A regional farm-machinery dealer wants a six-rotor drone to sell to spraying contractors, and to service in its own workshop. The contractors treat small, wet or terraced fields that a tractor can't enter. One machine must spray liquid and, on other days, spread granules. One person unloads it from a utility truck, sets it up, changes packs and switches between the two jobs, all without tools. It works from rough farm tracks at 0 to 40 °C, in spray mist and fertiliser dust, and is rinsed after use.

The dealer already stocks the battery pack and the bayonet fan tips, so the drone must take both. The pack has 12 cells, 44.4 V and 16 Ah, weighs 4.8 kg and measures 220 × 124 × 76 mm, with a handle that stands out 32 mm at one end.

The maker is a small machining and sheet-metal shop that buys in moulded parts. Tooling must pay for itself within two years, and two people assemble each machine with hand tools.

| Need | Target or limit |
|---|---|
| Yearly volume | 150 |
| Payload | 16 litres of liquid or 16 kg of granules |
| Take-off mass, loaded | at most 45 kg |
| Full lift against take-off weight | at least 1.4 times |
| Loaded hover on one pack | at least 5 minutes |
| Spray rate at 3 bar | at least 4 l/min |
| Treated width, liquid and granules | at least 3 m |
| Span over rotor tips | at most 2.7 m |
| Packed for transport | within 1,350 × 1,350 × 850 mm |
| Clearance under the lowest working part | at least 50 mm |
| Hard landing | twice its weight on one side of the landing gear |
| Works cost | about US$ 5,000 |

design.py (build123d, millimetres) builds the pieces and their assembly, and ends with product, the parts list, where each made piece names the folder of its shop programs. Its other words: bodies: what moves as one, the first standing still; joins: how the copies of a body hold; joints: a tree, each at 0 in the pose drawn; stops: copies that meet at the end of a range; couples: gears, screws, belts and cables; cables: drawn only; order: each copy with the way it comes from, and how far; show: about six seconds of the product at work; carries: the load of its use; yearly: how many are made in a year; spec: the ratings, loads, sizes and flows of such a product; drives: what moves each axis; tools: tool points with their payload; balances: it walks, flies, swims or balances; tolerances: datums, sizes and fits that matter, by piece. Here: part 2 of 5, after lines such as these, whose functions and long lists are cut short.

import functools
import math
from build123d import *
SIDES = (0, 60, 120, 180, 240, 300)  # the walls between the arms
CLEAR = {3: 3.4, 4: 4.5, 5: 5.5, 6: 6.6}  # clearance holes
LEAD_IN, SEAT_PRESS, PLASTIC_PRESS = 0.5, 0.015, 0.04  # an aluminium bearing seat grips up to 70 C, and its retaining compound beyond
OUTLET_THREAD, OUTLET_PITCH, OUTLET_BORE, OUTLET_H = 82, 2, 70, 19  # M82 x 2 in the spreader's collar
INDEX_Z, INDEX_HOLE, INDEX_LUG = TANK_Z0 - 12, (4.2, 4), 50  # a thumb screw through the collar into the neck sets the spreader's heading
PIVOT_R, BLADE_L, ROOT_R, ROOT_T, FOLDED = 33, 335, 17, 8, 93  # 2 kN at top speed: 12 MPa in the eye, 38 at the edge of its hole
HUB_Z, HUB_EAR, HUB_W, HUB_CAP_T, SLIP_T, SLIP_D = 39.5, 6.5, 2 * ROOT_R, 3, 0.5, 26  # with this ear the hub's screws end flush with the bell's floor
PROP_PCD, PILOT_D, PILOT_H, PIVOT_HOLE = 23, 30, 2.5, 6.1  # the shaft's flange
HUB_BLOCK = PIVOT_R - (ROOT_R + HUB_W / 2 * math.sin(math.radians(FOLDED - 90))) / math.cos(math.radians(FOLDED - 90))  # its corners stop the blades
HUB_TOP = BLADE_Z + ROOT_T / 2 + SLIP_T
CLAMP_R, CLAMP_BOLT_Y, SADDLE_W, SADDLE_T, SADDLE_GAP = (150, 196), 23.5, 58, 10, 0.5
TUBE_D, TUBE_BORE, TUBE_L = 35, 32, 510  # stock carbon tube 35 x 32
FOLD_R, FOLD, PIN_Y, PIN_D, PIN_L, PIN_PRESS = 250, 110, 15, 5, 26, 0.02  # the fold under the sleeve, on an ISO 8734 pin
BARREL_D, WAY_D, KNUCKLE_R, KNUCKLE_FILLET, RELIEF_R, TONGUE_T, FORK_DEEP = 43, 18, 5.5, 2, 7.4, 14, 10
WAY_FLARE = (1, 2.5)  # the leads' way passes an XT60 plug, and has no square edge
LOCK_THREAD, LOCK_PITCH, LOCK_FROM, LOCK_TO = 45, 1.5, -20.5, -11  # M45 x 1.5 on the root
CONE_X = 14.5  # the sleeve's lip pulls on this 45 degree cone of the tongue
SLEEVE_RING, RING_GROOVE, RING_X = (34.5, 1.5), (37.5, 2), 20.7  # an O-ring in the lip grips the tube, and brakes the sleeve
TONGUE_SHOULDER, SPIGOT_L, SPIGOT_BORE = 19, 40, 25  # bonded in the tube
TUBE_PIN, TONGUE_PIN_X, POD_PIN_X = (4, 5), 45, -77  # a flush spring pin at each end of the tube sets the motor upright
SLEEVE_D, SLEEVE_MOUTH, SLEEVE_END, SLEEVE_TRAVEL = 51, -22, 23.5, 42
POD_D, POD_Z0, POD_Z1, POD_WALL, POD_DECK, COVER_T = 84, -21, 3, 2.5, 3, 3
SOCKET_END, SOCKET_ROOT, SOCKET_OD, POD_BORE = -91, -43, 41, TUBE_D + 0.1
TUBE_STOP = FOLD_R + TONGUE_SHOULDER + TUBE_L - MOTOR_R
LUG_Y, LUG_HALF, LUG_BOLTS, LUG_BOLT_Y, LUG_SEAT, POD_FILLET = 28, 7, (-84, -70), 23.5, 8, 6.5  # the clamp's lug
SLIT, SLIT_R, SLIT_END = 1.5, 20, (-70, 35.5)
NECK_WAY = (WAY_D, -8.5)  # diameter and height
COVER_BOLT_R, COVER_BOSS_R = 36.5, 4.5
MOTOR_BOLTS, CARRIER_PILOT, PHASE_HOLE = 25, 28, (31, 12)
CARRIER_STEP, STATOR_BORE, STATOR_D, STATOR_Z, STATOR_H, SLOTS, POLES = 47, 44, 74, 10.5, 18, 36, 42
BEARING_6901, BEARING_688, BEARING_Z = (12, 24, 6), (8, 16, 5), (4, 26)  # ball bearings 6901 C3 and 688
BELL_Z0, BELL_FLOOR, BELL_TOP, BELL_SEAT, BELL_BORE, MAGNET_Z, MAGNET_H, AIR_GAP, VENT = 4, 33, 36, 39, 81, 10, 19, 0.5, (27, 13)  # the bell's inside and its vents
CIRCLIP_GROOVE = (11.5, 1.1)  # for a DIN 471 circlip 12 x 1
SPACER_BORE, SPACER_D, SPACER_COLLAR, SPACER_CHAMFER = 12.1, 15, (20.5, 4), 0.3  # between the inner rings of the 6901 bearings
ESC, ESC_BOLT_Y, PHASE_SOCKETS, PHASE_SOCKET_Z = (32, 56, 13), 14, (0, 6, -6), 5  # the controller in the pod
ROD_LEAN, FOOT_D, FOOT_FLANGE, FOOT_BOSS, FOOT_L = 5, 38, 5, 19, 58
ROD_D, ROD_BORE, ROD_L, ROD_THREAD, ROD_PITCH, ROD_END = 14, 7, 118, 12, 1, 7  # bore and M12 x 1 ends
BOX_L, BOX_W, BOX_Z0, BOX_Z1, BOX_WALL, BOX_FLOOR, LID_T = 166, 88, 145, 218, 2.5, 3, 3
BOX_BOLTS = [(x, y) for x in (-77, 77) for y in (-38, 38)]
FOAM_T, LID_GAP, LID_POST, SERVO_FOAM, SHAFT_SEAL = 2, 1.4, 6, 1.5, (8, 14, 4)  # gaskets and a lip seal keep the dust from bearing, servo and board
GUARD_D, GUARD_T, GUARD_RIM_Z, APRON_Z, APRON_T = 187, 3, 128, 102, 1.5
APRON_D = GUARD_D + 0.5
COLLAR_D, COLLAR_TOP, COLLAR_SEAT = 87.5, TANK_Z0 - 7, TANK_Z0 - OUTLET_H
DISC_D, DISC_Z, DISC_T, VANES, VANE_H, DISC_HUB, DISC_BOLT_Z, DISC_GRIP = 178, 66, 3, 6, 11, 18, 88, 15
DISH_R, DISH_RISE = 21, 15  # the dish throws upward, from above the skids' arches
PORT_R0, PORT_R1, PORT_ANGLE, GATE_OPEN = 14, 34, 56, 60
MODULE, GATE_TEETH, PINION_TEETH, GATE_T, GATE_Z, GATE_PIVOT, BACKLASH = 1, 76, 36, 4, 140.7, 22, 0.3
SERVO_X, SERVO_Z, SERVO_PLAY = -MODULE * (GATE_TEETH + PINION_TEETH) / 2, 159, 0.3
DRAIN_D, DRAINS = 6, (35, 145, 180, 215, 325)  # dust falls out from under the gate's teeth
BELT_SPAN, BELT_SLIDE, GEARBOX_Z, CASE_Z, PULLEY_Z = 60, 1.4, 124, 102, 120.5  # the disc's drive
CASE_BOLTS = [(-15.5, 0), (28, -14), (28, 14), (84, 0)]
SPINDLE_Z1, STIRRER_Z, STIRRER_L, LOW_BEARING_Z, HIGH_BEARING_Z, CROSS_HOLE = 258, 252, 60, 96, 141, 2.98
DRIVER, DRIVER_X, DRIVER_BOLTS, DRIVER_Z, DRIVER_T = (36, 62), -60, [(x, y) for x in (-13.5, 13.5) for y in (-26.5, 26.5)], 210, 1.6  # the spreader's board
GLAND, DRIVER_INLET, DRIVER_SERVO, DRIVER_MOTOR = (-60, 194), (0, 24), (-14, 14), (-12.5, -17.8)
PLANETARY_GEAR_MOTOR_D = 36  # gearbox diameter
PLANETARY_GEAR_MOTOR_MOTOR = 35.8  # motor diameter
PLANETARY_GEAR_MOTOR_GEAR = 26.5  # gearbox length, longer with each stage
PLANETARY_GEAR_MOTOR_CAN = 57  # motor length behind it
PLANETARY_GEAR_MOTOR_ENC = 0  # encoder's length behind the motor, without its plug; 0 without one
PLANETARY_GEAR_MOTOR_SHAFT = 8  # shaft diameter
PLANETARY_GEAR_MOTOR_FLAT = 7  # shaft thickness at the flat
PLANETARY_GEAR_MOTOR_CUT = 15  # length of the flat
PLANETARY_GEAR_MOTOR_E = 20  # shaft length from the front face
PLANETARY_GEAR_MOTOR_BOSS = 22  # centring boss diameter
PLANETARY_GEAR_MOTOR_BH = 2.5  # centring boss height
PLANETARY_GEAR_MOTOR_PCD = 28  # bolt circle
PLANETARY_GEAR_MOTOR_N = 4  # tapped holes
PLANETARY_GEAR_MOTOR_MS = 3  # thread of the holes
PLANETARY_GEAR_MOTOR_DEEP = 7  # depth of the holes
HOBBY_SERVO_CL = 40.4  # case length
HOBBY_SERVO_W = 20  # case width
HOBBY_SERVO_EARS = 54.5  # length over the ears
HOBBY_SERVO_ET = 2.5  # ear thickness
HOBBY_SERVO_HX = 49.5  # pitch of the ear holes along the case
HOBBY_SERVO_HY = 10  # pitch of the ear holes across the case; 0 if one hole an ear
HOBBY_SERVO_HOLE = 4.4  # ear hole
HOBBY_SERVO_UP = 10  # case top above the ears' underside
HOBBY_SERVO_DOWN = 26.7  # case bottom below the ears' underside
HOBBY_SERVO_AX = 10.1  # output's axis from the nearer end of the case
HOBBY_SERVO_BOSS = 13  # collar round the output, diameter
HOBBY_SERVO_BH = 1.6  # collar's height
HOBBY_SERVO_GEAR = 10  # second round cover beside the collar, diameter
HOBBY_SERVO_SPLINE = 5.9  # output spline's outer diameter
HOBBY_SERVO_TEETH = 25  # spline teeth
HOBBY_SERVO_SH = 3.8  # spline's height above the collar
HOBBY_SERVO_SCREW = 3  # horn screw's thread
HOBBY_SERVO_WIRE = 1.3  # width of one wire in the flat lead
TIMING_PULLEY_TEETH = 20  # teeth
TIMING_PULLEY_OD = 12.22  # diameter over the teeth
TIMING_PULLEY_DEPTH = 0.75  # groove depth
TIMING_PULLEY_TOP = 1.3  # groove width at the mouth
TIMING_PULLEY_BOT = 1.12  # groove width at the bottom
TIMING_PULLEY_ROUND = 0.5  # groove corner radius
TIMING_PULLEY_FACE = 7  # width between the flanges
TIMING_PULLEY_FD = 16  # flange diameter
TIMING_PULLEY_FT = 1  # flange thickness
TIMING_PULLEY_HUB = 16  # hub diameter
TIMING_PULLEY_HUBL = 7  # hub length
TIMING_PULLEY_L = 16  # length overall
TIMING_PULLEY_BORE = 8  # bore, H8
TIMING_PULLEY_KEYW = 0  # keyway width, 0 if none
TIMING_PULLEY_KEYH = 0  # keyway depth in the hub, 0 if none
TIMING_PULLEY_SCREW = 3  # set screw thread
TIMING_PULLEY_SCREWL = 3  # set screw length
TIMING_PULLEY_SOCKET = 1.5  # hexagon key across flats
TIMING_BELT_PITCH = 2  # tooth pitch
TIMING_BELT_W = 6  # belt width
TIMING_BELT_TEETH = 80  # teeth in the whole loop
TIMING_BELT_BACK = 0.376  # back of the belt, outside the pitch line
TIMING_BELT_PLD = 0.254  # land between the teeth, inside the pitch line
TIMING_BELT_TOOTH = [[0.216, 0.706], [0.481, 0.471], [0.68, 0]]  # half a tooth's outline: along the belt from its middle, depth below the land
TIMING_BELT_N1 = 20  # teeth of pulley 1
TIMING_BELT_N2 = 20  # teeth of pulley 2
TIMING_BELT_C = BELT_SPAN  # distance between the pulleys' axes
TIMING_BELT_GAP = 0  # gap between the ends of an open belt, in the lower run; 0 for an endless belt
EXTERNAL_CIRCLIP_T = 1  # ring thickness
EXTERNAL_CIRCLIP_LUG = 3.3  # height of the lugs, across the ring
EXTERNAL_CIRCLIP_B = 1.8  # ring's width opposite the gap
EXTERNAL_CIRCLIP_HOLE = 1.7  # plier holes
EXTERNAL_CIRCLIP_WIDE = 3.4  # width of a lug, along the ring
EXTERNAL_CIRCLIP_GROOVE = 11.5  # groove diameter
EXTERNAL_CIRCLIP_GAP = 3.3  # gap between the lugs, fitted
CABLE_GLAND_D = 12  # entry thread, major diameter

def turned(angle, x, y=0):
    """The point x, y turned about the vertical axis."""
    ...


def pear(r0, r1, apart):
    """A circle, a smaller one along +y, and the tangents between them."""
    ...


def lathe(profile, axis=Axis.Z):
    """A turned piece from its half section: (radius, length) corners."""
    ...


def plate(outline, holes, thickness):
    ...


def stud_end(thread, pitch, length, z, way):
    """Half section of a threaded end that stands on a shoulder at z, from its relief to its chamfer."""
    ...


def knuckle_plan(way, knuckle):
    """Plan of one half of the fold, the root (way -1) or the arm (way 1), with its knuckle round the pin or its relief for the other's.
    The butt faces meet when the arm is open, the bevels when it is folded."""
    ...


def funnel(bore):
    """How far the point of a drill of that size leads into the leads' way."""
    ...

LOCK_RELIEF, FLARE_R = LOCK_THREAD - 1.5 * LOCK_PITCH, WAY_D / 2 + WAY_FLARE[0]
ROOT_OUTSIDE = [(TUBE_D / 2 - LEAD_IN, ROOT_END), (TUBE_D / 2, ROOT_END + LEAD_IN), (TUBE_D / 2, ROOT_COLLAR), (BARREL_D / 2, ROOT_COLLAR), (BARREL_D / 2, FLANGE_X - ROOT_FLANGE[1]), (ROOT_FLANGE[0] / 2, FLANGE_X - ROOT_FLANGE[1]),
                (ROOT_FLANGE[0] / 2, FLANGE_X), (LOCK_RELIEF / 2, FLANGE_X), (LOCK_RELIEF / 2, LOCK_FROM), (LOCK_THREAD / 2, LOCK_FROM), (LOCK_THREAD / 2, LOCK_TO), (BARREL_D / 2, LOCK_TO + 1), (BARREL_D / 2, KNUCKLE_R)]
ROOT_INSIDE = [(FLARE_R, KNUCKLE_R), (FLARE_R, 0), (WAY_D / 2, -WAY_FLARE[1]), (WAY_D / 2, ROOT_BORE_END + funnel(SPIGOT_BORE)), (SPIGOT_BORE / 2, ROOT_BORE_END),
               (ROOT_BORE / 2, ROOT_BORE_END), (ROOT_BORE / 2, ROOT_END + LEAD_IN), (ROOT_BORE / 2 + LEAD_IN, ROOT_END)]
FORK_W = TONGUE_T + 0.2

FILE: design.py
def make_hinge_root():
    with BuildPart() as root:
        add(lathe(ROOT_OUTSIDE + ROOT_INSIDE, Axis.X))
        extrude(knuckle_plan(-1, True), amount=BARREL_D, both=True, mode=Mode.INTERSECT)
        with BuildSketch(Plane.YZ.offset(-FORK_DEEP)):
            with Locations((BARREL_D / 2 + WAY_D / 2, 0)):
                SlotCenterToCenter(BARREL_D, FORK_W)
        extrude(amount=2 * FORK_DEEP, mode=Mode.SUBTRACT)
        with Locations((0, PIN_Y, 0)):
            Cylinder((PIN_D - PIN_PRESS) / 2, BARREL_D, mode=Mode.SUBTRACT)
        with Locations((CLAMP_R[0] - FOLD_R, 0, TUBE_D / 2)):
            Hole(3 / 2, TUBE_D / 4)
    return root.part


SPIGOT_R, SPIGOT_END = TUBE_BORE / 2 - 0.05, TONGUE_SHOULDER + SPIGOT_L
SPIGOT_FLOOR = TONGUE_SHOULDER + 4
TONGUE_OUTSIDE = [(BARREL_D / 2, -KNUCKLE_R), (BARREL_D / 2, CONE_X), (TUBE_D / 2, CONE_X + (BARREL_D - TUBE_D) / 2), (TUBE_D / 2, TONGUE_SHOULDER), (SPIGOT_R, TONGUE_SHOULDER), (SPIGOT_R, SPIGOT_END - 1), (SPIGOT_R - 1, SPIGOT_END)]
TONGUE_INSIDE = [(SPIGOT_BORE / 2 + LEAD_IN, SPIGOT_END), (SPIGOT_BORE / 2, SPIGOT_END - LEAD_IN), (SPIGOT_BORE / 2, SPIGOT_FLOOR), (WAY_D / 2, SPIGOT_FLOOR - funnel(SPIGOT_BORE)), (WAY_D / 2, WAY_FLARE[1]), (FLARE_R, 0), (FLARE_R, -KNUCKLE_R)]
TONGUE_HOLE = PIN_D + 0.1  # locked, the pin is idle


def make_hinge_tongue():
    with BuildPart() as plan:
        extrude(knuckle_plan(1, False), amount=BARREL_D, both=True)
        extrude(knuckle_plan(1, True), amount=TONGUE_T / 2, both=True)
    with BuildPart() as tongue:
        add(lathe(TONGUE_OUTSIDE + TONGUE_INSIDE, Axis.X))
        add(plan.part, mode=Mode.INTERSECT)
        with Locations((0, PIN_Y, 0)):
            Cylinder(TONGUE_HOLE / 2, BARREL_D, mode=Mode.SUBTRACT)
        with Locations((TONGUE_PIN_X, 0, SPIGOT_R)):
            Hole(TUBE_PIN[0] / 2, TUBE_PIN[1])
    return tongue.part


LIP_R, SPLINT_R, RELIEF_END = TUBE_D / 2 + 0.2, BARREL_D / 2 + 0.1, LOCK_TO + 2 * LOCK_PITCH
SLEEVE_OUTSIDE = [(SLEEVE_D / 2 - 1, SLEEVE_MOUTH), (SLEEVE_D / 2, SLEEVE_MOUTH + 1), (SLEEVE_D / 2, SLEEVE_END - 2), (SLEEVE_D / 2 - 2, SLEEVE_END)]
SLEEVE_CONE = [(r, CONE_X + BARREL_D / 2 - r) for r in (LIP_R, SPLINT_R)]
SLEEVE_INSIDE = [(LIP_R + LEAD_IN, SLEEVE_END), (LIP_R, SLEEVE_END - LEAD_IN), *SLEEVE_CONE, (SPLINT_R, RELIEF_END), (LOCK_THREAD / 2, RELIEF_END), (LOCK_THREAD / 2, SLEEVE_MOUTH)]


def make_lock_sleeve():
    """A union nut: its lip hooks behind the tongue's cone and it screws onto the root, so that it draws the butt faces together. Its mouth stays clear of the flange."""
    with BuildPart() as sleeve:
        add(lathe(SLEEVE_OUTSIDE + SLEEVE_INSIDE, Axis.X))
        with Locations((RING_X, 0, 0)):
            Cylinder(RING_GROOVE[0] / 2, RING_GROOVE[1], rotation=(0, 90, 0), mode=Mode.SUBTRACT)
    return sleeve.part


# ---------------------------------------------------------------- pod and motor

COVER_BOLTS = [turned(a, COVER_BOLT_R) for a in (45, 135, 225, 315)]
CARRIER_BOLTS = [(x * MOTOR_BOLTS / 2, y * MOTOR_BOLTS / 2) for x in (-1, 1) for y in (-1, 1)]
PROP_BOLTS = [turned(a, PROP_PCD / 2) for a in (45, 135, 225, 315)]
COVER_TAP, CARRIER_TAP, NECK_WAY_L = 8, 9, 10


def pod_plan():
    with BuildSketch() as plan:
        Circle(POD_D / 2)
        Polygon((SOCKET_END, -SOCKET_OD / 2), (0, -SOCKET_OD / 2), (0, LUG_Y), (SOCKET_END, LUG_Y), align=None)
        fillet([v for v in plan.vertices() if SOCKET_ROOT < v.X < -POD_D / 4], POD_FILLET + 2)
    return plan.sketch


def pod_room():
    with BuildSketch() as room:
        Circle(POD_D / 2 - POD_WALL)
        with Locations(*COVER_BOLTS):
            Circle(COVER_BOSS_R, mode=Mode.SUBTRACT)
        fillet([v for v in room.vertices() if min(math.dist((v.X, v.Y), p) for p in COVER_BOLTS) < COVER_BOSS_R + 0.1 and math.hypot(v.X, v.Y) > COVER_BOLT_R + 2], 5.5)
    return room.sketch


def pod_socket():
    """Section of the tube clamp with its lug."""
    with BuildSketch() as section:
        Circle(SOCKET_OD / 2)
        Rectangle(LUG_Y, 2 * LUG_HALF, align=(Align.MIN, Align.CENTER))
        fillet([v for v in section.vertices() if 0 < v.X < SOCKET_OD / 2], POD_FILLET)
    return section.sketch


def make_pod():
    with BuildPart() as pod:
        with BuildSketch(Plane.XY.offset(POD_Z0)):
            add(pod_plan())
        extrude(amount=POD_Z1 - POD_Z0)
        split(bisect_by=Plane.YZ.offset(SOCKET_ROOT))
        with BuildSketch(Plane.YZ.offset(SOCKET_END)):
            add(pod_socket())
        extrude(amount=SOCKET_ROOT - SOCKET_END)
        with BuildSketch(Plane.XY.offset(POD_Z0)):
            add(pod_room())
        extrude(amount=POD_Z1 - POD_DECK - POD_Z0, mode=Mode.SUBTRACT)
        add(lathe([(0, SOCKET_END), (POD_BORE / 2 + LEAD_IN, SOCKET_END), (POD_BORE / 2, SOCKET_END + LEAD_IN), (POD_BORE / 2, TUBE_STOP), (0, TUBE_STOP)], Axis.X), mode=Mode.SUBTRACT)
        with BuildSketch(Plane.YZ.offset(TUBE_STOP)), Locations((0, NECK_WAY[1])):
            Circle(NECK_WAY[0] / 2)
        extrude(amount=NECK_WAY_L, mode=Mode.SUBTRACT)
        with Locations((POD_PIN_X, 0, SOCKET_OD / 2)):
            Hole(TUBE_PIN[0] / 2, TUBE_PIN[1])
        with BuildSketch(), Locations((SLIT_END[0] - SLIT_R, SLIT_END[1])):
            SlotCenterToCenter(2 * SLIT_R, 2 * SLIT_R)
        extrude(amount=SLIT / 2, both=True, mode=Mode.SUBTRACT)
        with Locations(*[(x, LUG_BOLT_Y, 0) for x in LUG_BOLTS]):
            Cylinder(4 / 2, SOCKET_OD, mode=Mode.SUBTRACT)
            Cylinder(CLEAR[4] / 2, SOCKET_OD, align=(Align.CENTER, Align.CENTER, Align.MIN), mode=Mode.SUBTRACT)
            with Locations((0, 0, LUG_HALF)):
                Cylinder(LUG_SEAT / 2, SOCKET_OD, align=(Align.CENTER, Align.CENTER, Align.MIN), mode=Mode.SUBTRACT)
        with BuildSketch(Plane.XY.offset(POD_Z1)):
            Circle(CARRIER_PILOT / 2)
            with Locations(*CARRIER_BOLTS):
                Circle(CLEAR[4] / 2)
            with Locations((PHASE_HOLE[0], 0)):
                Circle(PHASE_HOLE[1] / 2)
        extrude(amount=-POD_DECK, mode=Mode.SUBTRACT)
        with Locations(*[(x, y, POD_Z0) for x, y in COVER_BOLTS]):
            Hole(3 / 2, COVER_TAP)
    return pod.part


def pod_cover_outline():
    with BuildSketch() as cover:
        Circle(POD_D / 2)
    return cover.sketch


COVER_HOLES = {CLEAR[3]: COVER_BOLTS + [(0, s * ESC_BOLT_Y) for s in (-1, 1)]}


def make_pod_cover():
    """Also the controller's heat sink."""
    return plate(pod_cover_outline(), COVER_HOLES, COVER_T)


SHAFT_D, SEAT_D, BEARING_W = BEARING_6901[0], BEARING_6901[1] - SEAT_PRESS, BEARING_6901[2]
CARRIER_Z0, CARRIER_Z1, SHOULDER_BORE = POD_Z1 - 2, BEARING_Z[1] + BEARING_W, 21.5
CARRIER_OUTSIDE = [(CARRIER_PILOT / 2 - 0.4, CARRIER_Z0), (CARRIER_PILOT / 2 - 0.025, CARRIER_Z0 + 0.4), (CARRIER_PILOT / 2 - 0.025, POD_Z1), (CARRIER_STEP / 2, POD_Z1),
                   (CARRIER_STEP / 2, STATOR_Z), (STATOR_BORE / 2 - 0.025, STATOR_Z), (STATOR_BORE / 2 - 0.025, CARRIER_Z1 - 1), (STATOR_BORE / 2 - 1, CARRIER_Z1)]
CARRIER_INSIDE = [(SEAT_D / 2 + LEAD_IN, CARRIER_Z1), (SEAT_D / 2, CARRIER_Z1 - LEAD_IN), (SEAT_D / 2, BEARING_Z[1]), (SHOULDER_BORE / 2, BEARING_Z[1]), (SHOULDER_BORE / 2, BEARING_Z[0] + BEARING_W),
                  (SEAT_D / 2, BEARING_Z[0] + BEARING_W), (SEAT_D / 2, CARRIER_Z0 + LEAD_IN), (SEAT_D / 2 + LEAD_IN, CARRIER_Z0)]


def make_stator_carrier():
    with BuildPart() as carrier:
        add(lathe(CARRIER_OUTSIDE + CARRIER_INSIDE))
        with Locations(*[(x, y, POD_Z1) for x, y in CARRIER_BOLTS]):
            Hole(4 / 2, CARRIER_TAP)
    return carrier.part


SPACER_Z0, SPACER_Z1, SPACER_FACE_R = BEARING_Z[0] + BEARING_W, BEARING_Z[1], (SPACER_BORE + SPACER_D) / 4
SPACER_COLLAR_Z = [(SPACER_Z0 + SPACER_Z1 + s * SPACER_COLLAR[1]) / 2 for s in (-1, 1)]


def make_rotor_spacer():
    """Backs the upper inner ring while the shaft is pressed in; until then its collar centres it in the carrier."""
    with BuildPart() as spacer:
        with BuildSketch(Plane.XY.offset(SPACER_COLLAR_Z[0])):
            Circle(SPACER_COLLAR[0] / 2)
        extrude(amount=SPACER_COLLAR[1])
        chamfer(spacer.edges().filter_by(GeomType.CIRCLE), LEAD_IN)
        with BuildSketch(Plane.XY.offset(SPACER_Z0)):
            Circle(SPACER_D / 2)
        extrude(amount=SPACER_Z1 - SPACER_Z0)
        with Locations((0, 0, SPACER_Z1)):
            Hole(SPACER_BORE / 2)
        chamfer(spacer.edges().filter_by(GeomType.CIRCLE).group_by(SortBy.RADIUS)[0], SPACER_CHAMFER)
    return spacer.part


BELL_OUTSIDE = [(POD_D / 2 - LEAD_IN, BELL_Z0), (POD_D / 2, BELL_Z0 + LEAD_IN), (POD_D / 2, BELL_TOP - 2), (POD_D / 2 - 2, BELL_TOP), (HUB_W / 2 + 1, BELL_TOP), (HUB_W / 2, BELL_SEAT)]
BELL_INSIDE = [(SHAFT_D / 2 + LEAD_IN, BELL_SEAT), (SHAFT_D / 2, BELL_SEAT - LEAD_IN), (SHAFT_D / 2, BELL_FLOOR), (BELL_BORE / 2 - 1.5, BELL_FLOOR), (BELL_BORE / 2 - 1.5, MAGNET_Z + MAGNET_H), (BELL_BORE / 2, MAGNET_Z + MAGNET_H), (BELL_BORE / 2, BELL_Z0 + LEAD_IN), (BELL_BORE / 2 + LEAD_IN, BELL_Z0)]
VENTS = [turned(a, VENT[0]) for a in SIDES]


def make_bell():
    with BuildPart() as bell:
        add(lathe(BELL_OUTSIDE + BELL_INSIDE))
        with Locations(*[(x, y, BELL_SEAT) for x, y in PROP_BOLTS]):
            Hole(3 / 2, BELL_SEAT - BELL_FLOOR)
        with Locations(*[(x, y, BELL_SEAT) for x, y in VENTS]):
            Hole(VENT[1] / 2, BELL_SEAT - BELL_FLOOR)
    return bell.part


SHAFT_Z0, JOURNAL, SHAFT_PRESS, HEAD_FILLET = BEARING_Z[0] - 3, SHAFT_D + 0.005, SHAFT_D + 0.04, 0.5  # k5 in the bearings
SHAFT_PROFILE = [(JOURNAL / 2 - LEAD_IN, SHAFT_Z0), (JOURNAL / 2, SHAFT_Z0 + LEAD_IN), (JOURNAL / 2, BEARING_Z[0] - CIRCLIP_GROOVE[1]), (CIRCLIP_GROOVE[0] / 2, BEARING_Z[0] - CIRCLIP_GROOVE[1]), (CIRCLIP_GROOVE[0] / 2, BEARING_Z[0]), (JOURNAL / 2, BEARING_Z[0]),
                 (JOURNAL / 2, BELL_FLOOR), (SHAFT_PRESS / 2, BELL_FLOOR + LEAD_IN), (SHAFT_PRESS / 2, BELL_SEAT), (PILOT_D / 2 - 0.025, BELL_SEAT), (PILOT_D / 2 - 0.025, BELL_SEAT + PILOT_H - LEAD_IN), (PILOT_D / 2 - LEAD_IN, BELL_SEAT + PILOT_H)]


def make_rotor_shaft():
    """The propeller's screws clamp its flange between hub and bell, so that the rotor's tilting moment needn't pass the press fit."""
    with BuildPart() as shaft:
        add(lathe([(0, SHAFT_Z0), *SHAFT_PROFILE, (0, BELL_SEAT + PILOT_H)]))
        fillet(shaft.edges().filter_by(GeomType.CIRCLE).filter_by_position(Axis.Z, BELL_SEAT - 0.01, BELL_SEAT + 0.01).sort_by(SortBy.RADIUS)[0], HEAD_FILLET)
        with Locations(*[(x, y, BELL_SEAT) for x, y in PROP_BOLTS]):
            Hole(CLEAR[3] / 2, PILOT_H)
    return shaft.part


def hub_outline():
    with BuildSketch() as hub:
        SlotCenterToCenter(2 * PIVOT_R, HUB_W, rotation=90)
    return hub.sketch


HUB_HOLES = {CLEAR[3]: PROP_BOLTS, PIVOT_HOLE: [(0, s * PIVOT_R) for s in (-1, 1)]}
CAP_HOLES = {CLEAR[3]: PROP_BOLTS, 6.3: HUB_HOLES[PIVOT_HOLE]}
HUB_RECESS = BELL_SEAT + PILOT_H - HUB_Z
SINK_M6, SINK_M3 = 13.6, 6.9  # countersinks for ISO 10642


def make_hub():
    with BuildPart() as hub:
        add(plate(hub_outline(), HUB_HOLES, HUB_TOP - HUB_Z))
        with Locations(*[(0, s * (HUB_BLOCK + PIVOT_R), HUB_EAR) for s in (-1, 1)]):
            Box(2 * HUB_W, 2 * PIVOT_R, 2 * ROOT_T, align=(Align.CENTER, Align.CENTER, Align.MIN), mode=Mode.SUBTRACT)
        Hole(PILOT_D / 2, HUB_RECESS)
        with Locations(*[Location((0, s * PIVOT_R, 0), (180, 0, 0)) for s in (-1, 1)]):
            CounterSinkHole(PIVOT_HOLE / 2, SINK_M6 / 2, counter_sink_angle=90)
    return hub.part


def make_hub_cap():
    return plate(hub_outline(), CAP_HOLES, HUB_CAP_T)


# ---------------------------------------------------------------- drop nozzle

FOOT_TOP = Rot(0, ROD_LEAN, 0)  # the face that lies on the pod's cover
FOOT_PROFILE = [(FOOT_BOSS / 2 - LEAD_IN, -FOOT_L), (FOOT_BOSS / 2, LEAD_IN - FOOT_L), (FOOT_BOSS / 2, -FOOT_FLANGE), (FOOT_D / 2, -FOOT_FLANGE), (FOOT_D / 2, 2)]
FOOT_WAY, FOOT_WAY_END, FOOT_TAP, FOOT_FLAT = ROD_BORE, -32, ROD_END + 2, 8.5


def make_rod_foot():
    """Leans the rod outward; the hose's elbow screws into the flat on its side."""
    with BuildPart() as foot:
        add(lathe([(0, -FOOT_L), *FOOT_PROFILE, (0, 2)]))
        split(bisect_by=Plane(FOOT_TOP), keep=Keep.BOTTOM)
        with Locations((0, 0, -FOOT_L)):
            Hole(ROD_THREAD / 2, FOOT_TAP)
            Hole(FOOT_WAY / 2, FOOT_L + FOOT_WAY_END)
        with Locations((-FOOT_FLAT, 0, PORT_Z)):
            Box(4, FOOT_BOSS, PORT_FLAT, align=(Align.MAX, Align.CENTER, Align.CENTER), mode=Mode.SUBTRACT)
            Cylinder(6 / 2, 2 * FOOT_FLAT, rotation=(0, 90, 0), mode=Mode.SUBTRACT)
        with Locations(*[FOOT_TOP * Location((0, s * ESC_BOLT_Y, -FOOT_SINK), (180, 0, 0)) for s in (-1, 1)]):
            add(lathe([(0, -FOOT_FLANGE - 2), (CLEAR[3] / 2, -FOOT_FLANGE - 2), (CLEAR[3] / 2, (CLEAR[3] - SINK_M3) / 2), (SINK_M3 / 2 + 0.9, 0.9), (0, 0.9)]), mode=Mode.SUBTRACT)
    return foot.part


PORT_Z, PORT_FLAT, FOOT_SINK = -FOOT_L + 15, 14, FOOT_FLANGE - 0.4
ROD_PROFILE = stud_end(ROD_THREAD, ROD_PITCH, ROD_END, -ROD_L, -1)[::-1] + [(ROD_D / 2, -ROD_L), (ROD_D / 2, 0)] + stud_end(ROD_THREAD, ROD_PITCH, ROD_END, 0, 1)


def make_drop_rod():
    return lathe([(ROD_BORE / 2, -ROD_L - ROD_END), *ROD_PROFILE, (ROD_BORE / 2, ROD_END)])


# ---------------------------------------------------------------- spreader

SPINDLE_D, SMALL_SEAT, SMALL_W = BEARING_688[0], BEARING_688[1] - PLASTIC_PRESS, BEARING_688[2]
PILOT_29, PILOT_35, CLEAR_35 = 2.3, 2.8, 4  # for thread-forming screws
DRIVER_BOSS, DRIVER_BOSSES = 6, [(DRIVER_X + x, y) for x, y in DRIVER_BOLTS]
SERVO_MIDDLE, SERVO_WINDOW, CONE_TOP = HOBBY_SERVO_AX - HOBBY_SERVO_CL / 2, (8, 14), BOX_Z0 + BOX_FLOOR + 10
SERVO_EARS = [(SERVO_X + x, SERVO_MIDDLE + y) for x in (-HOBBY_SERVO_HY / 2, HOBBY_SERVO_HY / 2) for y in (-HOBBY_SERVO_HX / 2, HOBBY_SERVO_HX / 2)]
LID_GASKET_HOLES = {LID_POST + 0.5: BOX_BOLTS}
GEARBOX_BOLTS = [(BELT_SPAN + x, y) for x, y in (turned(a, PLANETARY_GEAR_MOTOR_PCD / 2) for a in (45, 135, 225, 315))]
WELL_R, RECESS_Z = PLANETARY_GEAR_MOTOR_D / 2 + 0.5, GATE_Z - 0.3
APRON_BOLT_Z, APRON_ANGLES, APRON_BOSS = (GUARD_RIM_Z + BOX_Z0 - GUARD_T) / 2, (60, 120, 240, 300), (7, 9)
APRON_BOLTS = [Rot(0, 0, a) * Pos(APRON_D / 2, 0, APRON_BOLT_Z) * Rot(0, 90, 0) for a in APRON_ANGLES]
UP = (Align.CENTER, Align.CENTER, Align.MIN)


def ports(angle):
    """The two outlets, on either side of the belt's channel."""
    with BuildSketch() as openings:
        for a in (angle, angle + 180):
            Polygon((0, 0), turned(a - PORT_ANGLE / 2, 2 * PORT_R1), turned(a + PORT_ANGLE / 2, 2 * PORT_R1), align=None)
        Circle(PORT_R1, mode=Mode.INTERSECT)
        Circle(PORT_R0, mode=Mode.SUBTRACT)
        fillet(openings.vertices(), 2.5)
    return openings.sketch


def box_outline():
    with BuildSketch() as outline:
        RectangleRounded(BOX_L, BOX_W, 4)
    return outline.sketch


def box_rooms(inset):
    """The chute and the rooms beside it, inset from their walls."""
    with BuildSketch() as rooms:
        Rectangle(BOX_L - 2 * (BOX_WALL + inset), BOX_W - 2 * (BOX_WALL + inset))
        with Locations(*[(x + math.copysign(2, x), y + math.copysign(2, y)) for x, y in BOX_BOLTS]):
            RectangleRounded(12 + 2 * inset, 12 + 2 * inset, 4 + inset, mode=Mode.SUBTRACT)
        Circle(OUTLET_BORE / 2 + 2 + inset, mode=Mode.SUBTRACT)
        Circle(OUTLET_BORE / 2)
    return rooms.sketch


def lid_gasket_outline():
    with BuildSketch() as gasket:
        add(box_outline())
        add(box_rooms(BOX_WALL + 0.5), mode=Mode.SUBTRACT)
    return gasket.sketch


def make_lid_gasket():
    return plate(lid_gasket_outline(), LID_GASKET_HOLES, FOAM_T)


def servo_gasket_outline():
    """Round the servo's output, on the top of its case."""
    with BuildSketch() as gasket:
        with Locations((0, SERVO_MIDDLE)):
            Rectangle(HOBBY_SERVO_W, HOBBY_SERVO_CL)
        with Locations((0, -SERVO_WINDOW[0] / 2)):
            SlotCenterToCenter(*SERVO_WINDOW, rotation=90, mode=Mode.SUBTRACT)
    return gasket.sketch


def make_servo_gasket():
    return plate(servo_gasket_outline(), {}, SERVO_FOAM)


def make_drive_box():
    """A chute between two closed rooms: the servo and its board in one, the gear motor in the other. A pocket round the servo's case holds the gears' centres."""
    floor, high = BOX_Z0 + BOX_FLOOR, BOX_Z1 - BOX_Z0
    with BuildPart() as box:
        with BuildSketch(Plane.XY.offset(BOX_Z0)):
            add(box_outline())
        extrude(amount=high - LID_GAP)
        with BuildSketch(Plane.XY.offset(floor)):
            add(box_rooms(0))
        extrude(amount=high, mode=Mode.SUBTRACT)
        with Locations(*[(x, y, BOX_Z1 - LID_GAP) for x, y in BOX_BOLTS]):
            Cylinder(LID_POST / 2, LID_GAP, align=UP)
        add(lathe([(0, RECESS_Z), (GATE_PIVOT / 2 - 0.2, RECESS_Z), (GATE_PIVOT / 2 - 0.2, BOX_Z0), (PORT_R0 - 1, BOX_Z0), (PORT_R0 - 1, floor), (SHAFT_SEAL[1] / 2 + 2, CONE_TOP), (0, CONE_TOP)]))
        with Locations((0, 0, CONE_TOP)):
            Hole(SHAFT_SEAL[1] / 2, SHAFT_SEAL[2])
        with Locations(*[(x, y, floor) for x, y in SERVO_EARS]):
            Cylinder(3.2, SERVO_Z - HOBBY_SERVO_ET - floor, align=UP)
        with Locations((SERVO_X, SERVO_MIDDLE, floor)):
            Box(HOBBY_SERVO_W + 2 * BOX_WALL, HOBBY_SERVO_CL + 2 * BOX_WALL, 2 * BOX_FLOOR, align=UP)
            Box(HOBBY_SERVO_W + SERVO_PLAY, HOBBY_SERVO_CL + SERVO_PLAY, high, align=UP, mode=Mode.SUBTRACT)
        with BuildSketch(Plane.XY.offset(BOX_Z0)):
            add(ports(90))
            with Locations((BELT_SPAN, 0)):
                SlotCenterToCenter(BELT_SLIDE, 2 * WELL_R)
            with Locations((SERVO_X, -SERVO_WINDOW[0] / 2)):
                SlotCenterToCenter(*SERVO_WINDOW, rotation=90)
        extrude(amount=BOX_FLOOR, mode=Mode.SUBTRACT)
        Hole(SPINDLE_D / 2 + 0.4, BOX_Z1)
        Hole(SMALL_SEAT / 2 - 1.5, HIGH_BEARING_Z + SMALL_W + 0.5)
        Hole(SMALL_SEAT / 2, HIGH_BEARING_Z + SMALL_W)
        with Locations(*[(x, y, z) for x, y in BOX_BOLTS for z in (BOX_Z0, BOX_Z1)]):
            Hole(PILOT_35 / 2, 12)
        with Locations(*[(x, y, SERVO_Z) for x, y in SERVO_EARS]):
            Hole(PILOT_29 / 2, SERVO_Z - floor)
        with Locations((GLAND[0], BOX_W / 2, GLAND[1])):
            Cylinder(CABLE_GLAND_D / 2 + 0.15, 3 * BOX_WALL, rotation=(90, 0, 0), mode=Mode.SUBTRACT)
    return box.part


def collar_plan():
    """The collar, drawn out to a lug for the index screw."""
    with BuildSketch() as plan:
        add(pear(COLLAR_D / 2, 10, INDEX_LUG - 8))
        split(bisect_by=Plane.XZ.offset(-INDEX_LUG))
    return plan.sketch


def lid_outline():
    with BuildSketch() as outline:
        add(box_outline())
        add(collar_plan())
        fillet([v for v in outline.vertices() if abs(v.Y - BOX_W / 2) < 0.01 and abs(v.X) < COLLAR_D / 2], 8.5)
    return outline.sketch


def make_box_lid():
    """Its collar screws onto the tank's outlet, until the index screw finds its hole."""
    with BuildPart() as lid:
        with BuildSketch(Plane.XY.offset(BOX_Z1)):
            add(lid_outline())
        extrude(amount=LID_T)
        with BuildSketch(Plane.XY.offset(BOX_Z1)):
            add(collar_plan())
        extrude(amount=COLLAR_TOP - BOX_Z1)
        with Locations(Location((0, INDEX_LUG, INDEX_Z), (90, 0, 0))):
            Hole(4 / 2, INDEX_LUG - OUTLET_BORE / 2)
        with Locations(*[(x, y, DRIVER_Z) for x, y in DRIVER_BOSSES]):
            Cylinder(DRIVER_BOSS / 2, BOX_Z1 - DRIVER_Z, align=UP)
            Hole(PILOT_29 / 2, BOX_Z1 - DRIVER_Z + 1)
        with Locations((0, 0, COLLAR_TOP)):
            Hole(OUTLET_THREAD / 2, COLLAR_TOP - COLLAR_SEAT)
            Hole(OUTLET_BORE / 2, OUTLET_H + LID_T)
        with Locations(*[(x, y, BOX_Z1) for x, y in BOX_BOLTS]):
            Hole(CLEAR_35 / 2, 2 * LID_T)
    return lid.part

def belt_room(grow):
    with BuildSketch() as room:
        with Locations((BELT_SPAN / 2, 0)):
            SlotCenterToCenter(BELT_SPAN, 20 + 2 * grow)
        with Locations((BELT_SPAN, 0)):
            SlotCenterToCenter(BELT_SLIDE, 2 * (WELL_R + grow))
        if grow:
            with Locations(*CASE_BOLTS):
                Circle(4)
    return room.sketch


def gate_room(grow):
    with BuildSketch() as room:
        Circle(MODULE * (GATE_TEETH / 2 + 1) + 0.6 + grow)
        with Locations((SERVO_X, 0)):
            Circle(MODULE * (PINION_TEETH / 2 + 1) + 0.6 + grow)
    return room.sketch


def make_guard():
    """The green plate over the disc; it shuts the gate in, and carries the belt's channel and the gear motor, which slides in slots to tension the belt."""
    under = BOX_Z0 - GUARD_T
    with BuildPart() as guard:
        add(lathe([(0, under), (GUARD_D / 2 - 4, under), (GUARD_D / 2 - 4, GUARD_RIM_Z), (GUARD_D / 2, GUARD_RIM_Z), (GUARD_D / 2, BOX_Z0), (0, BOX_Z0)]))
        for outline, z, mode in ((gate_room(2), RECESS_Z - GUARD_T, Mode.ADD), (belt_room(2.5), CASE_Z, Mode.ADD), (gate_room(0), RECESS_Z, Mode.SUBTRACT), (ports(90), GEARBOX_Z, Mode.SUBTRACT)):
            with BuildSketch(Plane.XY.offset(z)):
                add(outline)
            extrude(amount=BOX_Z0 - z, mode=mode)
        with BuildSketch(Plane.XY.offset(CASE_Z)):
            add(belt_room(0))
        extrude(amount=GEARBOX_Z - GUARD_T - CASE_Z, mode=Mode.SUBTRACT)
        with Locations((0, 0, CASE_Z)):
            Hole(10, RECESS_Z - GUARD_T - CASE_Z)
            Hole(SPINDLE_D / 2 + 2.5, BOX_Z0)
        with BuildSketch(Plane.XY.offset(GEARBOX_Z)), Locations((BELT_SPAN, 0)):
            SlotCenterToCenter(BELT_SLIDE, 2 * WELL_R)
        extrude(amount=BOX_Z0 - GEARBOX_Z, mode=Mode.SUBTRACT)
        with BuildSketch(Plane.XY.offset(GEARBOX_Z)):
            with Locations((BELT_SPAN, 0)):
                SlotCenterToCenter(BELT_SLIDE, PLANETARY_GEAR_MOTOR_BOSS + 0.3)
            with Locations(*GEARBOX_BOLTS):
                SlotCenterToCenter(BELT_SLIDE, CLEAR[3])
        extrude(amount=-GUARD_T, mode=Mode.SUBTRACT)
        with Locations(*[(x, y, BOX_Z0) for x, y in BOX_BOLTS]):
            Hole(CLEAR_35 / 2, GUARD_T)
        with Locations((SERVO_X, 0, RECESS_Z)):
            Hole(4, GUARD_T)
        with Locations(*[(*turned(a, MODULE * GATE_TEETH / 2 - 2), RECESS_Z) for a in DRAINS]):
            Hole(DRAIN_D / 2, GUARD_T)
        with Locations(*[(x, y, CASE_Z) for x, y in CASE_BOLTS]):
            Hole(PILOT_29 / 2, 9)
        with Locations(*[place * Pos(0, 0, -APRON_BOSS[1]) for place in APRON_BOLTS]):
            Cylinder(APRON_BOSS[0] / 2, APRON_BOSS[1] - 2, align=UP)
        with Locations(*APRON_BOLTS):
            Hole(PILOT_29 / 2, APRON_BOSS[1] + 1)
    return guard.part


def make_belt_cover():
    with BuildPart() as cover:
        with BuildSketch(Plane.XY.offset(CASE_Z)):
            add(belt_room(2.5))
            with Locations(*CASE_BOLTS):
                Circle(3.3 / 2, mode=Mode.SUBTRACT)
        extrude(amount=-GUARD_T)
        with Locations((0, 0, LOW_BEARING_Z - 2)):
            Cylinder(SMALL_SEAT / 2 + 3, CASE_Z - LOW_BEARING_Z + 2, align=UP)
        with Locations((0, 0, CASE_Z)):
            Hole(SMALL_SEAT / 2, CASE_Z - LOW_BEARING_Z)
            Hole(SMALL_SEAT / 2 - 1.5, CASE_Z)
    return cover.part


def make_apron():
    """The pale ring that keeps the spray of granules down."""
    with BuildPart() as apron:
        add(lathe([(APRON_D / 2, APRON_Z), (APRON_D / 2 + APRON_T, APRON_Z), (APRON_D / 2 + APRON_T, BOX_Z0), (APRON_D / 2, BOX_Z0)]))
        with Locations(*APRON_BOLTS):
            Hole(CLEAR[3] / 2, 5)
    return apron.part


def make_disc():
    """A dish with vanes, and a skirt that stiffens its rim."""
    r, hub, face = DISC_D / 2, DISC_HUB / 2, DISC_Z + DISC_T
    with BuildPart() as disc:
        add(lathe([(0, DISC_Z), (DISH_R, DISC_Z), (r - DISC_T, DISC_Z + DISH_RISE - 1), (r - DISC_T, DISC_Z), (r, DISC_Z), (r, face + DISH_RISE), (DISH_R, face), (hub, face + DISH_R - hub),
                   (hub, LOW_BEARING_Z - 3), (5.2, LOW_BEARING_Z - 3), (5.2, LOW_BEARING_Z - 0.2), (0, LOW_BEARING_Z - 0.2)]))
        for k in range(VANES):
            with BuildSketch(Plane.XZ.rotated((0, 0, k * 360 / VANES))):
                Polygon((hub - 1, face - 1), (DISH_R, face - 1), (r - 1, face + DISH_RISE - 1), (r - 1, face + DISH_RISE + VANE_H), (DISH_R, face + VANE_H), (hub - 1, face + VANE_H), align=None)
            extrude(amount=DISC_T / 2, both=True)
        Hole(SPINDLE_D / 2 + 0.15, BOX_Z0)
        with Locations((0, 0, DISC_BOLT_Z)):
            Cylinder(CLEAR[3] / 2, DISC_HUB + 1, rotation=(90, 0, 0), mode=Mode.SUBTRACT)
        with Locations(*[(0, s * DISC_GRIP, DISC_BOLT_Z) for s in (-1, 1)]):
            Box(DISC_HUB, DISC_GRIP, 8, mode=Mode.SUBTRACT)  # seats of the cross bolt and its nut
    return disc.part


SPINDLE_R, SPINDLE_HOLES = SPINDLE_D / 2 - 0.012, ((DISC_BOLT_Z, 3.2), (STIRRER_Z, CROSS_HOLE))  # bonded in the upper bearing; the lower one slides off with the belt cover
SPINDLE_PROFILE = [(SPINDLE_R - LEAD_IN, DISC_Z), (SPINDLE_R, DISC_Z + LEAD_IN), (SPINDLE_R, SPINDLE_Z1 - LEAD_IN), (SPINDLE_R - LEAD_IN, SPINDLE_Z1)]


def make_spindle():
    with BuildPart() as spindle:
        add(lathe([(0, DISC_Z), *SPINDLE_PROFILE, (0, SPINDLE_Z1)]))
        for z, d in SPINDLE_HOLES:
            with Locations((0, 0, z)):
                Cylinder(d / 2, 2 * SPINDLE_D, rotation=(90, 0, 0), mode=Mode.SUBTRACT)
    return spindle.part


def gear_outline(teeth):
    """Involute teeth, 20 degrees, with a tooth on +x."""
    pitch, press = MODULE * teeth / 2, math.radians(20)
    base, root, tip = pitch * math.cos(press), pitch - 1.25 * MODULE, pitch + MODULE
    involute = lambda r: math.tan(a := math.acos(min(base / r, 1))) - a
    half = lambda r: math.degrees((math.pi * MODULE - BACKLASH) / (4 * pitch) + involute(pitch) - involute(r))
    radii = (root, pitch - 0.6 * MODULE, pitch, pitch + 0.5 * MODULE, tip)
    with BuildSketch() as gear:
        Polygon(*[turned(k * 360 / teeth + s * half(r), r) for k in range(teeth) for s, run in ((-1, radii), (1, radii[::-1])) for r in run], align=None)
    return gear.sketch


def make_gate():
    """A toothed disc whose ports open as they turn under those of the box."""
    with BuildPart() as gate:
        with BuildSketch():
            add(gear_outline(GATE_TEETH))
            add(ports(90 - GATE_OPEN), mode=Mode.SUBTRACT)
            Circle(GATE_PIVOT / 2, mode=Mode.SUBTRACT)
        extrude(amount=GATE_T)
    return gate.part


PINION_HUB, PINION_H, PINION_WEB, PINION_TURN, SPLINE_CORE = 11, 6, 2.9, 180 / PINION_TEETH, 5.4


def spline_corners():
    """Socket for the standard servo's spline of 25 teeth."""
    step, crest, core = 360 / HOBBY_SERVO_TEETH, HOBBY_SERVO_SPLINE / 2 + 0.03, SPLINE_CORE / 2
    return [turned(90 - PINION_TURN + k * step, r, side) for k in range(HOBBY_SERVO_TEETH) for r, side in ((crest, -0.14), (core, -0.12), (core, 0.12), (crest, 0.14))]


def make_pinion():
    with BuildPart() as pinion:
        extrude(gear_outline(PINION_TEETH), amount=GATE_T)
        Cylinder(PINION_HUB / 2, PINION_H, align=UP)
        with BuildSketch(Plane.XY.offset(PINION_WEB)):
            Polygon(*spline_corners(), align=None)
        extrude(amount=PINION_H, mode=Mode.SUBTRACT)
        Hole(3.2 / 2, PINION_H)
    return pinion.part


def driver_outline():
    with BuildSketch() as board:
        Rectangle(*DRIVER)
    return board.sketch


def make_spreader_board():
    return plate(driver_outline(), {3.2: DRIVER_BOLTS}, DRIVER_T)


# ---------------------------------------------------------------- catalogue units


def make_planetary_gear_motor_gearbox():
    with BuildPart() as box:
        with Locations((0, 0, -PLANETARY_GEAR_MOTOR_GEAR / 2)):
            Cylinder(PLANETARY_GEAR_MOTOR_D / 2, PLANETARY_GEAR_MOTOR_GEAR)
        chamfer(box.edges(), 0.4)
        with BuildSketch(Plane.XY.offset(-PLANETARY_GEAR_MOTOR_DEEP - 1), Plane.XY.offset(2 - PLANETARY_GEAR_MOTOR_GEAR)):
            Circle(PLANETARY_GEAR_MOTOR_D / 2)
            Circle(PLANETARY_GEAR_MOTOR_D / 2 - 0.4, mode=Mode.SUBTRACT)
        extrude(amount=0.5, mode=Mode.SUBTRACT)  # joints of front cover, ring gear and motor flange
        with Locations((0, 0, PLANETARY_GEAR_MOTOR_BH / 2)):
            Cylinder(PLANETARY_GEAR_MOTOR_BOSS / 2, PLANETARY_GEAR_MOTOR_BH)
        with PolarLocations(PLANETARY_GEAR_MOTOR_PCD / 2, PLANETARY_GEAR_MOTOR_N, 45):
            Cylinder(PLANETARY_GEAR_MOTOR_MS / 2, 2 * PLANETARY_GEAR_MOTOR_DEEP, mode=Mode.SUBTRACT)
        Cylinder(PLANETARY_GEAR_MOTOR_SHAFT / 2 + 0.1, 2 * PLANETARY_GEAR_MOTOR_DEEP, mode=Mode.SUBTRACT)
    return box.part


def make_planetary_gear_motor_motor():
    end = -PLANETARY_GEAR_MOTOR_GEAR - PLANETARY_GEAR_MOTOR_CAN
    with BuildPart() as motor:
        with Locations((0, 0, end + PLANETARY_GEAR_MOTOR_CAN / 2)):
            Cylinder(PLANETARY_GEAR_MOTOR_MOTOR / 2, PLANETARY_GEAR_MOTOR_CAN)
        fillet(motor.edges().group_by(Axis.Z)[0], PLANETARY_GEAR_MOTOR_MOTOR * 0.03)
        with Locations((0, 0, end + PLANETARY_GEAR_MOTOR_CAN * 0.45)):
            Cylinder(PLANETARY_GEAR_MOTOR_MOTOR / 2 + 0.08, PLANETARY_GEAR_MOTOR_CAN * 0.6)  # flux ring rolled round the can
        if PLANETARY_GEAR_MOTOR_ENC:
            with Locations((0, 0, end - PLANETARY_GEAR_MOTOR_ENC / 2)):
                Cylinder(PLANETARY_GEAR_MOTOR_MOTOR * 0.45, PLANETARY_GEAR_MOTOR_ENC)  # encoder under its cap
            with Locations((0, -PLANETARY_GEAR_MOTOR_MOTOR * 0.2, end - PLANETARY_GEAR_MOTOR_ENC - 2)):
                Box(15, 5, 5)  # six-way plug
            with Locations((0, -PLANETARY_GEAR_MOTOR_MOTOR * 0.2, end - PLANETARY_GEAR_MOTOR_ENC - 3)):
                Box(13, 3.6, 4, mode=Mode.SUBTRACT)
        else:
            with Locations((0, 0, end - 1)):
                Cylinder(PLANETARY_GEAR_MOTOR_MOTOR * 0.16, 2)  # rear bearing
            with Locations((PLANETARY_GEAR_MOTOR_MOTOR * 0.33, 0, end - 2.5), (-PLANETARY_GEAR_MOTOR_MOTOR * 0.33, 0, end - 2.5)):
                Box(0.5, PLANETARY_GEAR_MOTOR_MOTOR * 0.09, 7)  # terminals
    return motor.part


def make_planetary_gear_motor_shaft():
    with BuildPart() as shaft:
        with Locations((0, 0, (PLANETARY_GEAR_MOTOR_E - PLANETARY_GEAR_MOTOR_DEEP) / 2)):
            Cylinder(PLANETARY_GEAR_MOTOR_SHAFT / 2, PLANETARY_GEAR_MOTOR_E + PLANETARY_GEAR_MOTOR_DEEP)
        chamfer(shaft.edges().group_by(Axis.Z)[-1], 0.4)
        with Locations((PLANETARY_GEAR_MOTOR_FLAT, 0, PLANETARY_GEAR_MOTOR_E - PLANETARY_GEAR_MOTOR_CUT / 2)):
            Box(PLANETARY_GEAR_MOTOR_SHAFT, PLANETARY_GEAR_MOTOR_SHAFT, PLANETARY_GEAR_MOTOR_CUT, mode=Mode.SUBTRACT)  # the flat
    return shaft.part


def make_hobby_servo_case():
    mid = HOBBY_SERVO_AX - HOBBY_SERVO_CL / 2
    with BuildPart() as case:
        with Locations((mid, 0, (HOBBY_SERVO_UP - HOBBY_SERVO_DOWN) / 2)):
            Box(HOBBY_SERVO_CL, HOBBY_SERVO_W, HOBBY_SERVO_UP + HOBBY_SERVO_DOWN)
        fillet(case.edges().filter_by(Axis.Z), HOBBY_SERVO_W * 0.05)
        for z in (HOBBY_SERVO_UP - 0.28 * (HOBBY_SERVO_UP + HOBBY_SERVO_DOWN) * 0.5, 0.25 * HOBBY_SERVO_UP - 0.75 * HOBBY_SERVO_DOWN):  # seams between lid, middle and floor
            with BuildSketch(Plane.XY.offset(z)):
                with Locations((mid, 0)):
                    Rectangle(HOBBY_SERVO_CL + 1, HOBBY_SERVO_W + 1)
                    Rectangle(HOBBY_SERVO_CL - 0.5, HOBBY_SERVO_W - 0.5, mode=Mode.SUBTRACT)
            extrude(amount=0.25, mode=Mode.SUBTRACT)
        with BuildSketch():
            with Locations((mid, 0)):
                RectangleRounded(HOBBY_SERVO_EARS, HOBBY_SERVO_W, HOBBY_SERVO_W * 0.08)
                with Locations(*[(x, y) for x in (-HOBBY_SERVO_HX / 2, HOBBY_SERVO_HX / 2) for y in (-HOBBY_SERVO_HY / 2, HOBBY_SERVO_HY / 2)]):
                    Circle(HOBBY_SERVO_HOLE / 2, mode=Mode.SUBTRACT)
        extrude(amount=HOBBY_SERVO_ET)
        with Locations((0, 0, HOBBY_SERVO_UP + HOBBY_SERVO_BH / 2)):
            Cylinder(HOBBY_SERVO_BOSS / 2, HOBBY_SERVO_BH)
        with Locations((-HOBBY_SERVO_BOSS / 2 - HOBBY_SERVO_GEAR * 0.15, 0, HOBBY_SERVO_UP + HOBBY_SERVO_BH / 2)):
            Cylinder(HOBBY_SERVO_GEAR / 2, HOBBY_SERVO_BH)
        with Locations((0, 0, HOBBY_SERVO_UP + HOBBY_SERVO_BH)):
            Hole(HOBBY_SERVO_SPLINE / 2 + 0.2, 2)
        with Locations((HOBBY_SERVO_AX, 0, 4 - HOBBY_SERVO_DOWN)):
            Box(3, 3 * HOBBY_SERVO_WIRE + 0.6, HOBBY_SERVO_WIRE + 0.6, mode=Mode.SUBTRACT)  # where the lead comes out
    return case.part


def make_hobby_servo_output():
    low, top = HOBBY_SERVO_UP + HOBBY_SERVO_BH - 2, HOBBY_SERVO_UP + HOBBY_SERVO_BH + HOBBY_SERVO_SH
    with BuildPart() as output:
        with Locations((0, 0, (low + top) / 2)):
            Cylinder(HOBBY_SERVO_SPLINE / 2, top - low)
        with Locations((0, 0, top - HOBBY_SERVO_SH / 2 + 0.2)):
            with PolarLocations(HOBBY_SERVO_SPLINE / 2, HOBBY_SERVO_TEETH):
                Box(0.1 * HOBBY_SERVO_SPLINE, 1.3 * HOBBY_SERVO_SPLINE / HOBBY_SERVO_TEETH, HOBBY_SERVO_SH - 0.4, mode=Mode.SUBTRACT)  # between the teeth
        with Locations((0, 0, top)):
            Hole(HOBBY_SERVO_SCREW / 2, HOBBY_SERVO_SH + 1)
    return output.part


def make_timing_pulley_pulley(flanges=2):
    with BuildSketch() as groove:
        Polygon((0.3, TIMING_PULLEY_TOP / 2), (-TIMING_PULLEY_DEPTH, TIMING_PULLEY_BOT / 2), (-TIMING_PULLEY_DEPTH, -TIMING_PULLEY_BOT / 2), (0.3, -TIMING_PULLEY_TOP / 2), align=None)
        fillet(groove.vertices().sort_by(Axis.X)[:2], TIMING_PULLEY_ROUND)
    with BuildPart() as pulley:
        with Locations((0, 0, TIMING_PULLEY_HUBL)):
            Cylinder(TIMING_PULLEY_OD / 2 - TIMING_PULLEY_DEPTH - 0.4, TIMING_PULLEY_FACE + flanges * TIMING_PULLEY_FT, align=(Align.CENTER, Align.CENTER, Align.MIN))
        with Locations(*[(0, 0, TIMING_PULLEY_HUBL), (0, 0, TIMING_PULLEY_L - TIMING_PULLEY_FT)][:flanges]):
            Cylinder(TIMING_PULLEY_FD / 2, TIMING_PULLEY_FT, align=(Align.CENTER, Align.CENTER, Align.MIN))
        Cylinder(TIMING_PULLEY_HUB / 2, TIMING_PULLEY_HUBL, align=(Align.CENTER, Align.CENTER, Align.MIN))
        Cylinder(TIMING_PULLEY_BORE / 2, 3 * TIMING_PULLEY_L, mode=Mode.SUBTRACT)
        if TIMING_PULLEY_KEYW:
            with Locations((TIMING_PULLEY_BORE / 4 + TIMING_PULLEY_KEYH / 2, 0, 0)):
                Box(TIMING_PULLEY_BORE / 2 + TIMING_PULLEY_KEYH, TIMING_PULLEY_KEYW, 3 * TIMING_PULLEY_L, mode=Mode.SUBTRACT)
        for turn in (0, 90):  # threaded holes for the set screws
            with Locations(Location((0, 0, TIMING_PULLEY_HUBL / 2), (0, 0, turn)) * Location((0, 0, 0), (0, 90, 0))):
                Cylinder(TIMING_PULLEY_SCREW / 2 + 0.03, TIMING_PULLEY_HUB, align=(Align.CENTER, Align.CENTER, Align.MIN), mode=Mode.SUBTRACT)
        with BuildSketch(Plane.XY.offset(TIMING_PULLEY_HUBL + TIMING_PULLEY_FT)):
            Circle(TIMING_PULLEY_OD / 2)
            Circle(TIMING_PULLEY_OD / 2 - TIMING_PULLEY_DEPTH - 0.4, mode=Mode.SUBTRACT)
            with PolarLocations(TIMING_PULLEY_OD / 2, TIMING_PULLEY_TEETH):
                add(groove.sketch, mode=Mode.SUBTRACT)
        extrude(amount=TIMING_PULLEY_FACE)
    return pulley.part


def make_timing_pulley_set_screws():
    with BuildPart() as screws:
        for turn, start in ((0, TIMING_PULLEY_BORE / 2 + TIMING_PULLEY_KEYH), (90, TIMING_PULLEY_BORE / 2)):  # one bears on the key, if any, the other on the shaft
            with BuildSketch(Plane(Location((0, 0, TIMING_PULLEY_HUBL / 2), (0, 0, turn)) * Location((start, 0, 0), (0, 90, 0)))):
                Circle(TIMING_PULLEY_SCREW / 2)
            extrude(amount=TIMING_PULLEY_SCREWL)
            with BuildSketch(Plane(Location((0, 0, TIMING_PULLEY_HUBL / 2), (0, 0, turn)) * Location((start + TIMING_PULLEY_SCREWL, 0, 0), (0, 90, 0)))):
                RegularPolygon(TIMING_PULLEY_SOCKET / 2, 6, major_radius=False)
            extrude(amount=-TIMING_PULLEY_SCREWL / 2, mode=Mode.SUBTRACT)
    return screws.part


def timing_belt_helper(s, h):
    # the point that lies s along the loop, clockwise from the top of pulley 1, and h outside the pitch line
    r1, r2 = TIMING_BELT_N1 * TIMING_BELT_PITCH / (2 * math.pi), TIMING_BELT_N2 * TIMING_BELT_PITCH / (2 * math.pi)
    a = math.asin((r1 - r2) / TIMING_BELT_C)
    run = TIMING_BELT_C * math.cos(a)
    if s < run:  # upper run
        return (r1 + h) * math.sin(a) + s * math.cos(a), (r1 + h) * math.cos(a) - s * math.sin(a)
    s -= run
    if s < r2 * (math.pi - 2 * a):  # round pulley 2
        t = math.pi / 2 - a - s / r2
        return TIMING_BELT_C + (r2 + h) * math.cos(t), (r2 + h) * math.sin(t)
    s -= r2 * (math.pi - 2 * a)
    if s < run:  # lower run
        return TIMING_BELT_C + (r2 + h) * math.sin(a) - s * math.cos(a), -(r2 + h) * math.cos(a) - s * math.sin(a)
    t = a - math.pi / 2 - (s - run) / r1  # round pulley 1
    return (r1 + h) * math.cos(t), (r1 + h) * math.sin(t)


def make_timing_belt_belt():
    half = [(u, -TIMING_BELT_PLD - depth) for u, depth in TIMING_BELT_TOOTH]
    inside = [timing_belt_helper((k + 0.5) * TIMING_BELT_PITCH + u, h) for k in range(TIMING_BELT_TEETH) for u, h in [(-u, h) for u, h in half[::-1]] + half]
    a = math.asin((TIMING_BELT_N1 - TIMING_BELT_N2) * TIMING_BELT_PITCH / (2 * math.pi * TIMING_BELT_C))
    r1, r2 = [n * TIMING_BELT_PITCH / (2 * math.pi) + TIMING_BELT_BACK for n in (TIMING_BELT_N1, TIMING_BELT_N2)]
    top1, top2 = (r1 * math.sin(a), r1 * math.cos(a)), (TIMING_BELT_C + r2 * math.sin(a), r2 * math.cos(a))
    with BuildPart() as belt:
        with BuildLine(Plane.XY.offset(-TIMING_BELT_W / 2)) as back:  # the smooth back
            Line(top1, top2)
            ThreePointArc(top2, (TIMING_BELT_C + r2, 0), (top2[0], -top2[1]))
            Line((top2[0], -top2[1]), (top1[0], -top1[1]))
            ThreePointArc((top1[0], -top1[1]), (-r1, 0), top1)
        extrude(Face(back.wire(), [Wire.make_polygon([(x, y, -TIMING_BELT_W / 2) for x, y in inside])]), amount=TIMING_BELT_W, dir=(0, 0, 1))
        if TIMING_BELT_GAP:  # the ends of an open belt
            with Locations((TIMING_BELT_C / 2, -(r1 + r2) / 2, 0)):
                Box(TIMING_BELT_GAP, r1 + r2 - 4 * TIMING_BELT_BACK, TIMING_BELT_W, mode=Mode.SUBTRACT)
    return belt.part


def make_external_circlip_ring():
    inner = EXTERNAL_CIRCLIP_GROOVE / 2  # it sits on the groove's floor
    across = EXTERNAL_CIRCLIP_GAP / 2 + EXTERNAL_CIRCLIP_WIDE / 2  # from the middle to a plier hole
    with BuildPart() as ring:
        with BuildSketch() as flat:
            with Locations((0, 0.2 * EXTERNAL_CIRCLIP_B)):
                Circle(inner + 0.8 * EXTERNAL_CIRCLIP_B)  # off centre: the ring thins towards its lugs
            with Locations((-across, -0.6 * inner), (across, -0.6 * inner)):
                Rectangle(EXTERNAL_CIRCLIP_WIDE, inner + EXTERNAL_CIRCLIP_LUG, align=(Align.CENTER, Align.MAX))
            Circle(inner + EXTERNAL_CIRCLIP_LUG, mode=Mode.INTERSECT)
            Circle(inner, mode=Mode.SUBTRACT)
            Rectangle(EXTERNAL_CIRCLIP_GAP, inner + 2 * EXTERNAL_CIRCLIP_LUG, align=(Align.CENTER, Align.MAX), mode=Mode.SUBTRACT)
            fillet(flat.vertices(), 0.15 * EXTERNAL_CIRCLIP_B)
            down = math.sqrt((inner + EXTERNAL_CIRCLIP_LUG - EXTERNAL_CIRCLIP_HOLE) ** 2 - across**2)
            with Locations((-across, -down), (across, -down)):
                Circle(EXTERNAL_CIRCLIP_HOLE / 2, mode=Mode.SUBTRACT)  # for the pliers
        extrude(amount=EXTERNAL_CIRCLIP_T)
    return ring.part


def cable_gland_helper(s, z, h):
    with BuildPart() as hexagon:
        with Locations((0, 0, z)):
            Cylinder(0.578 * s, h, align=(Align.CENTER, Align.CENTER, Align.MIN))
        chamfer(hexagon.faces().sort_by(Axis.Z)[-1].edges(), 0.05 * s)
        with BuildSketch(Plane.XY.offset(z)):
            RegularPolygon(s / 2, 6, major_radius=False)
        extrude(amount=h, mode=Mode.INTERSECT)
    return hexagon.part
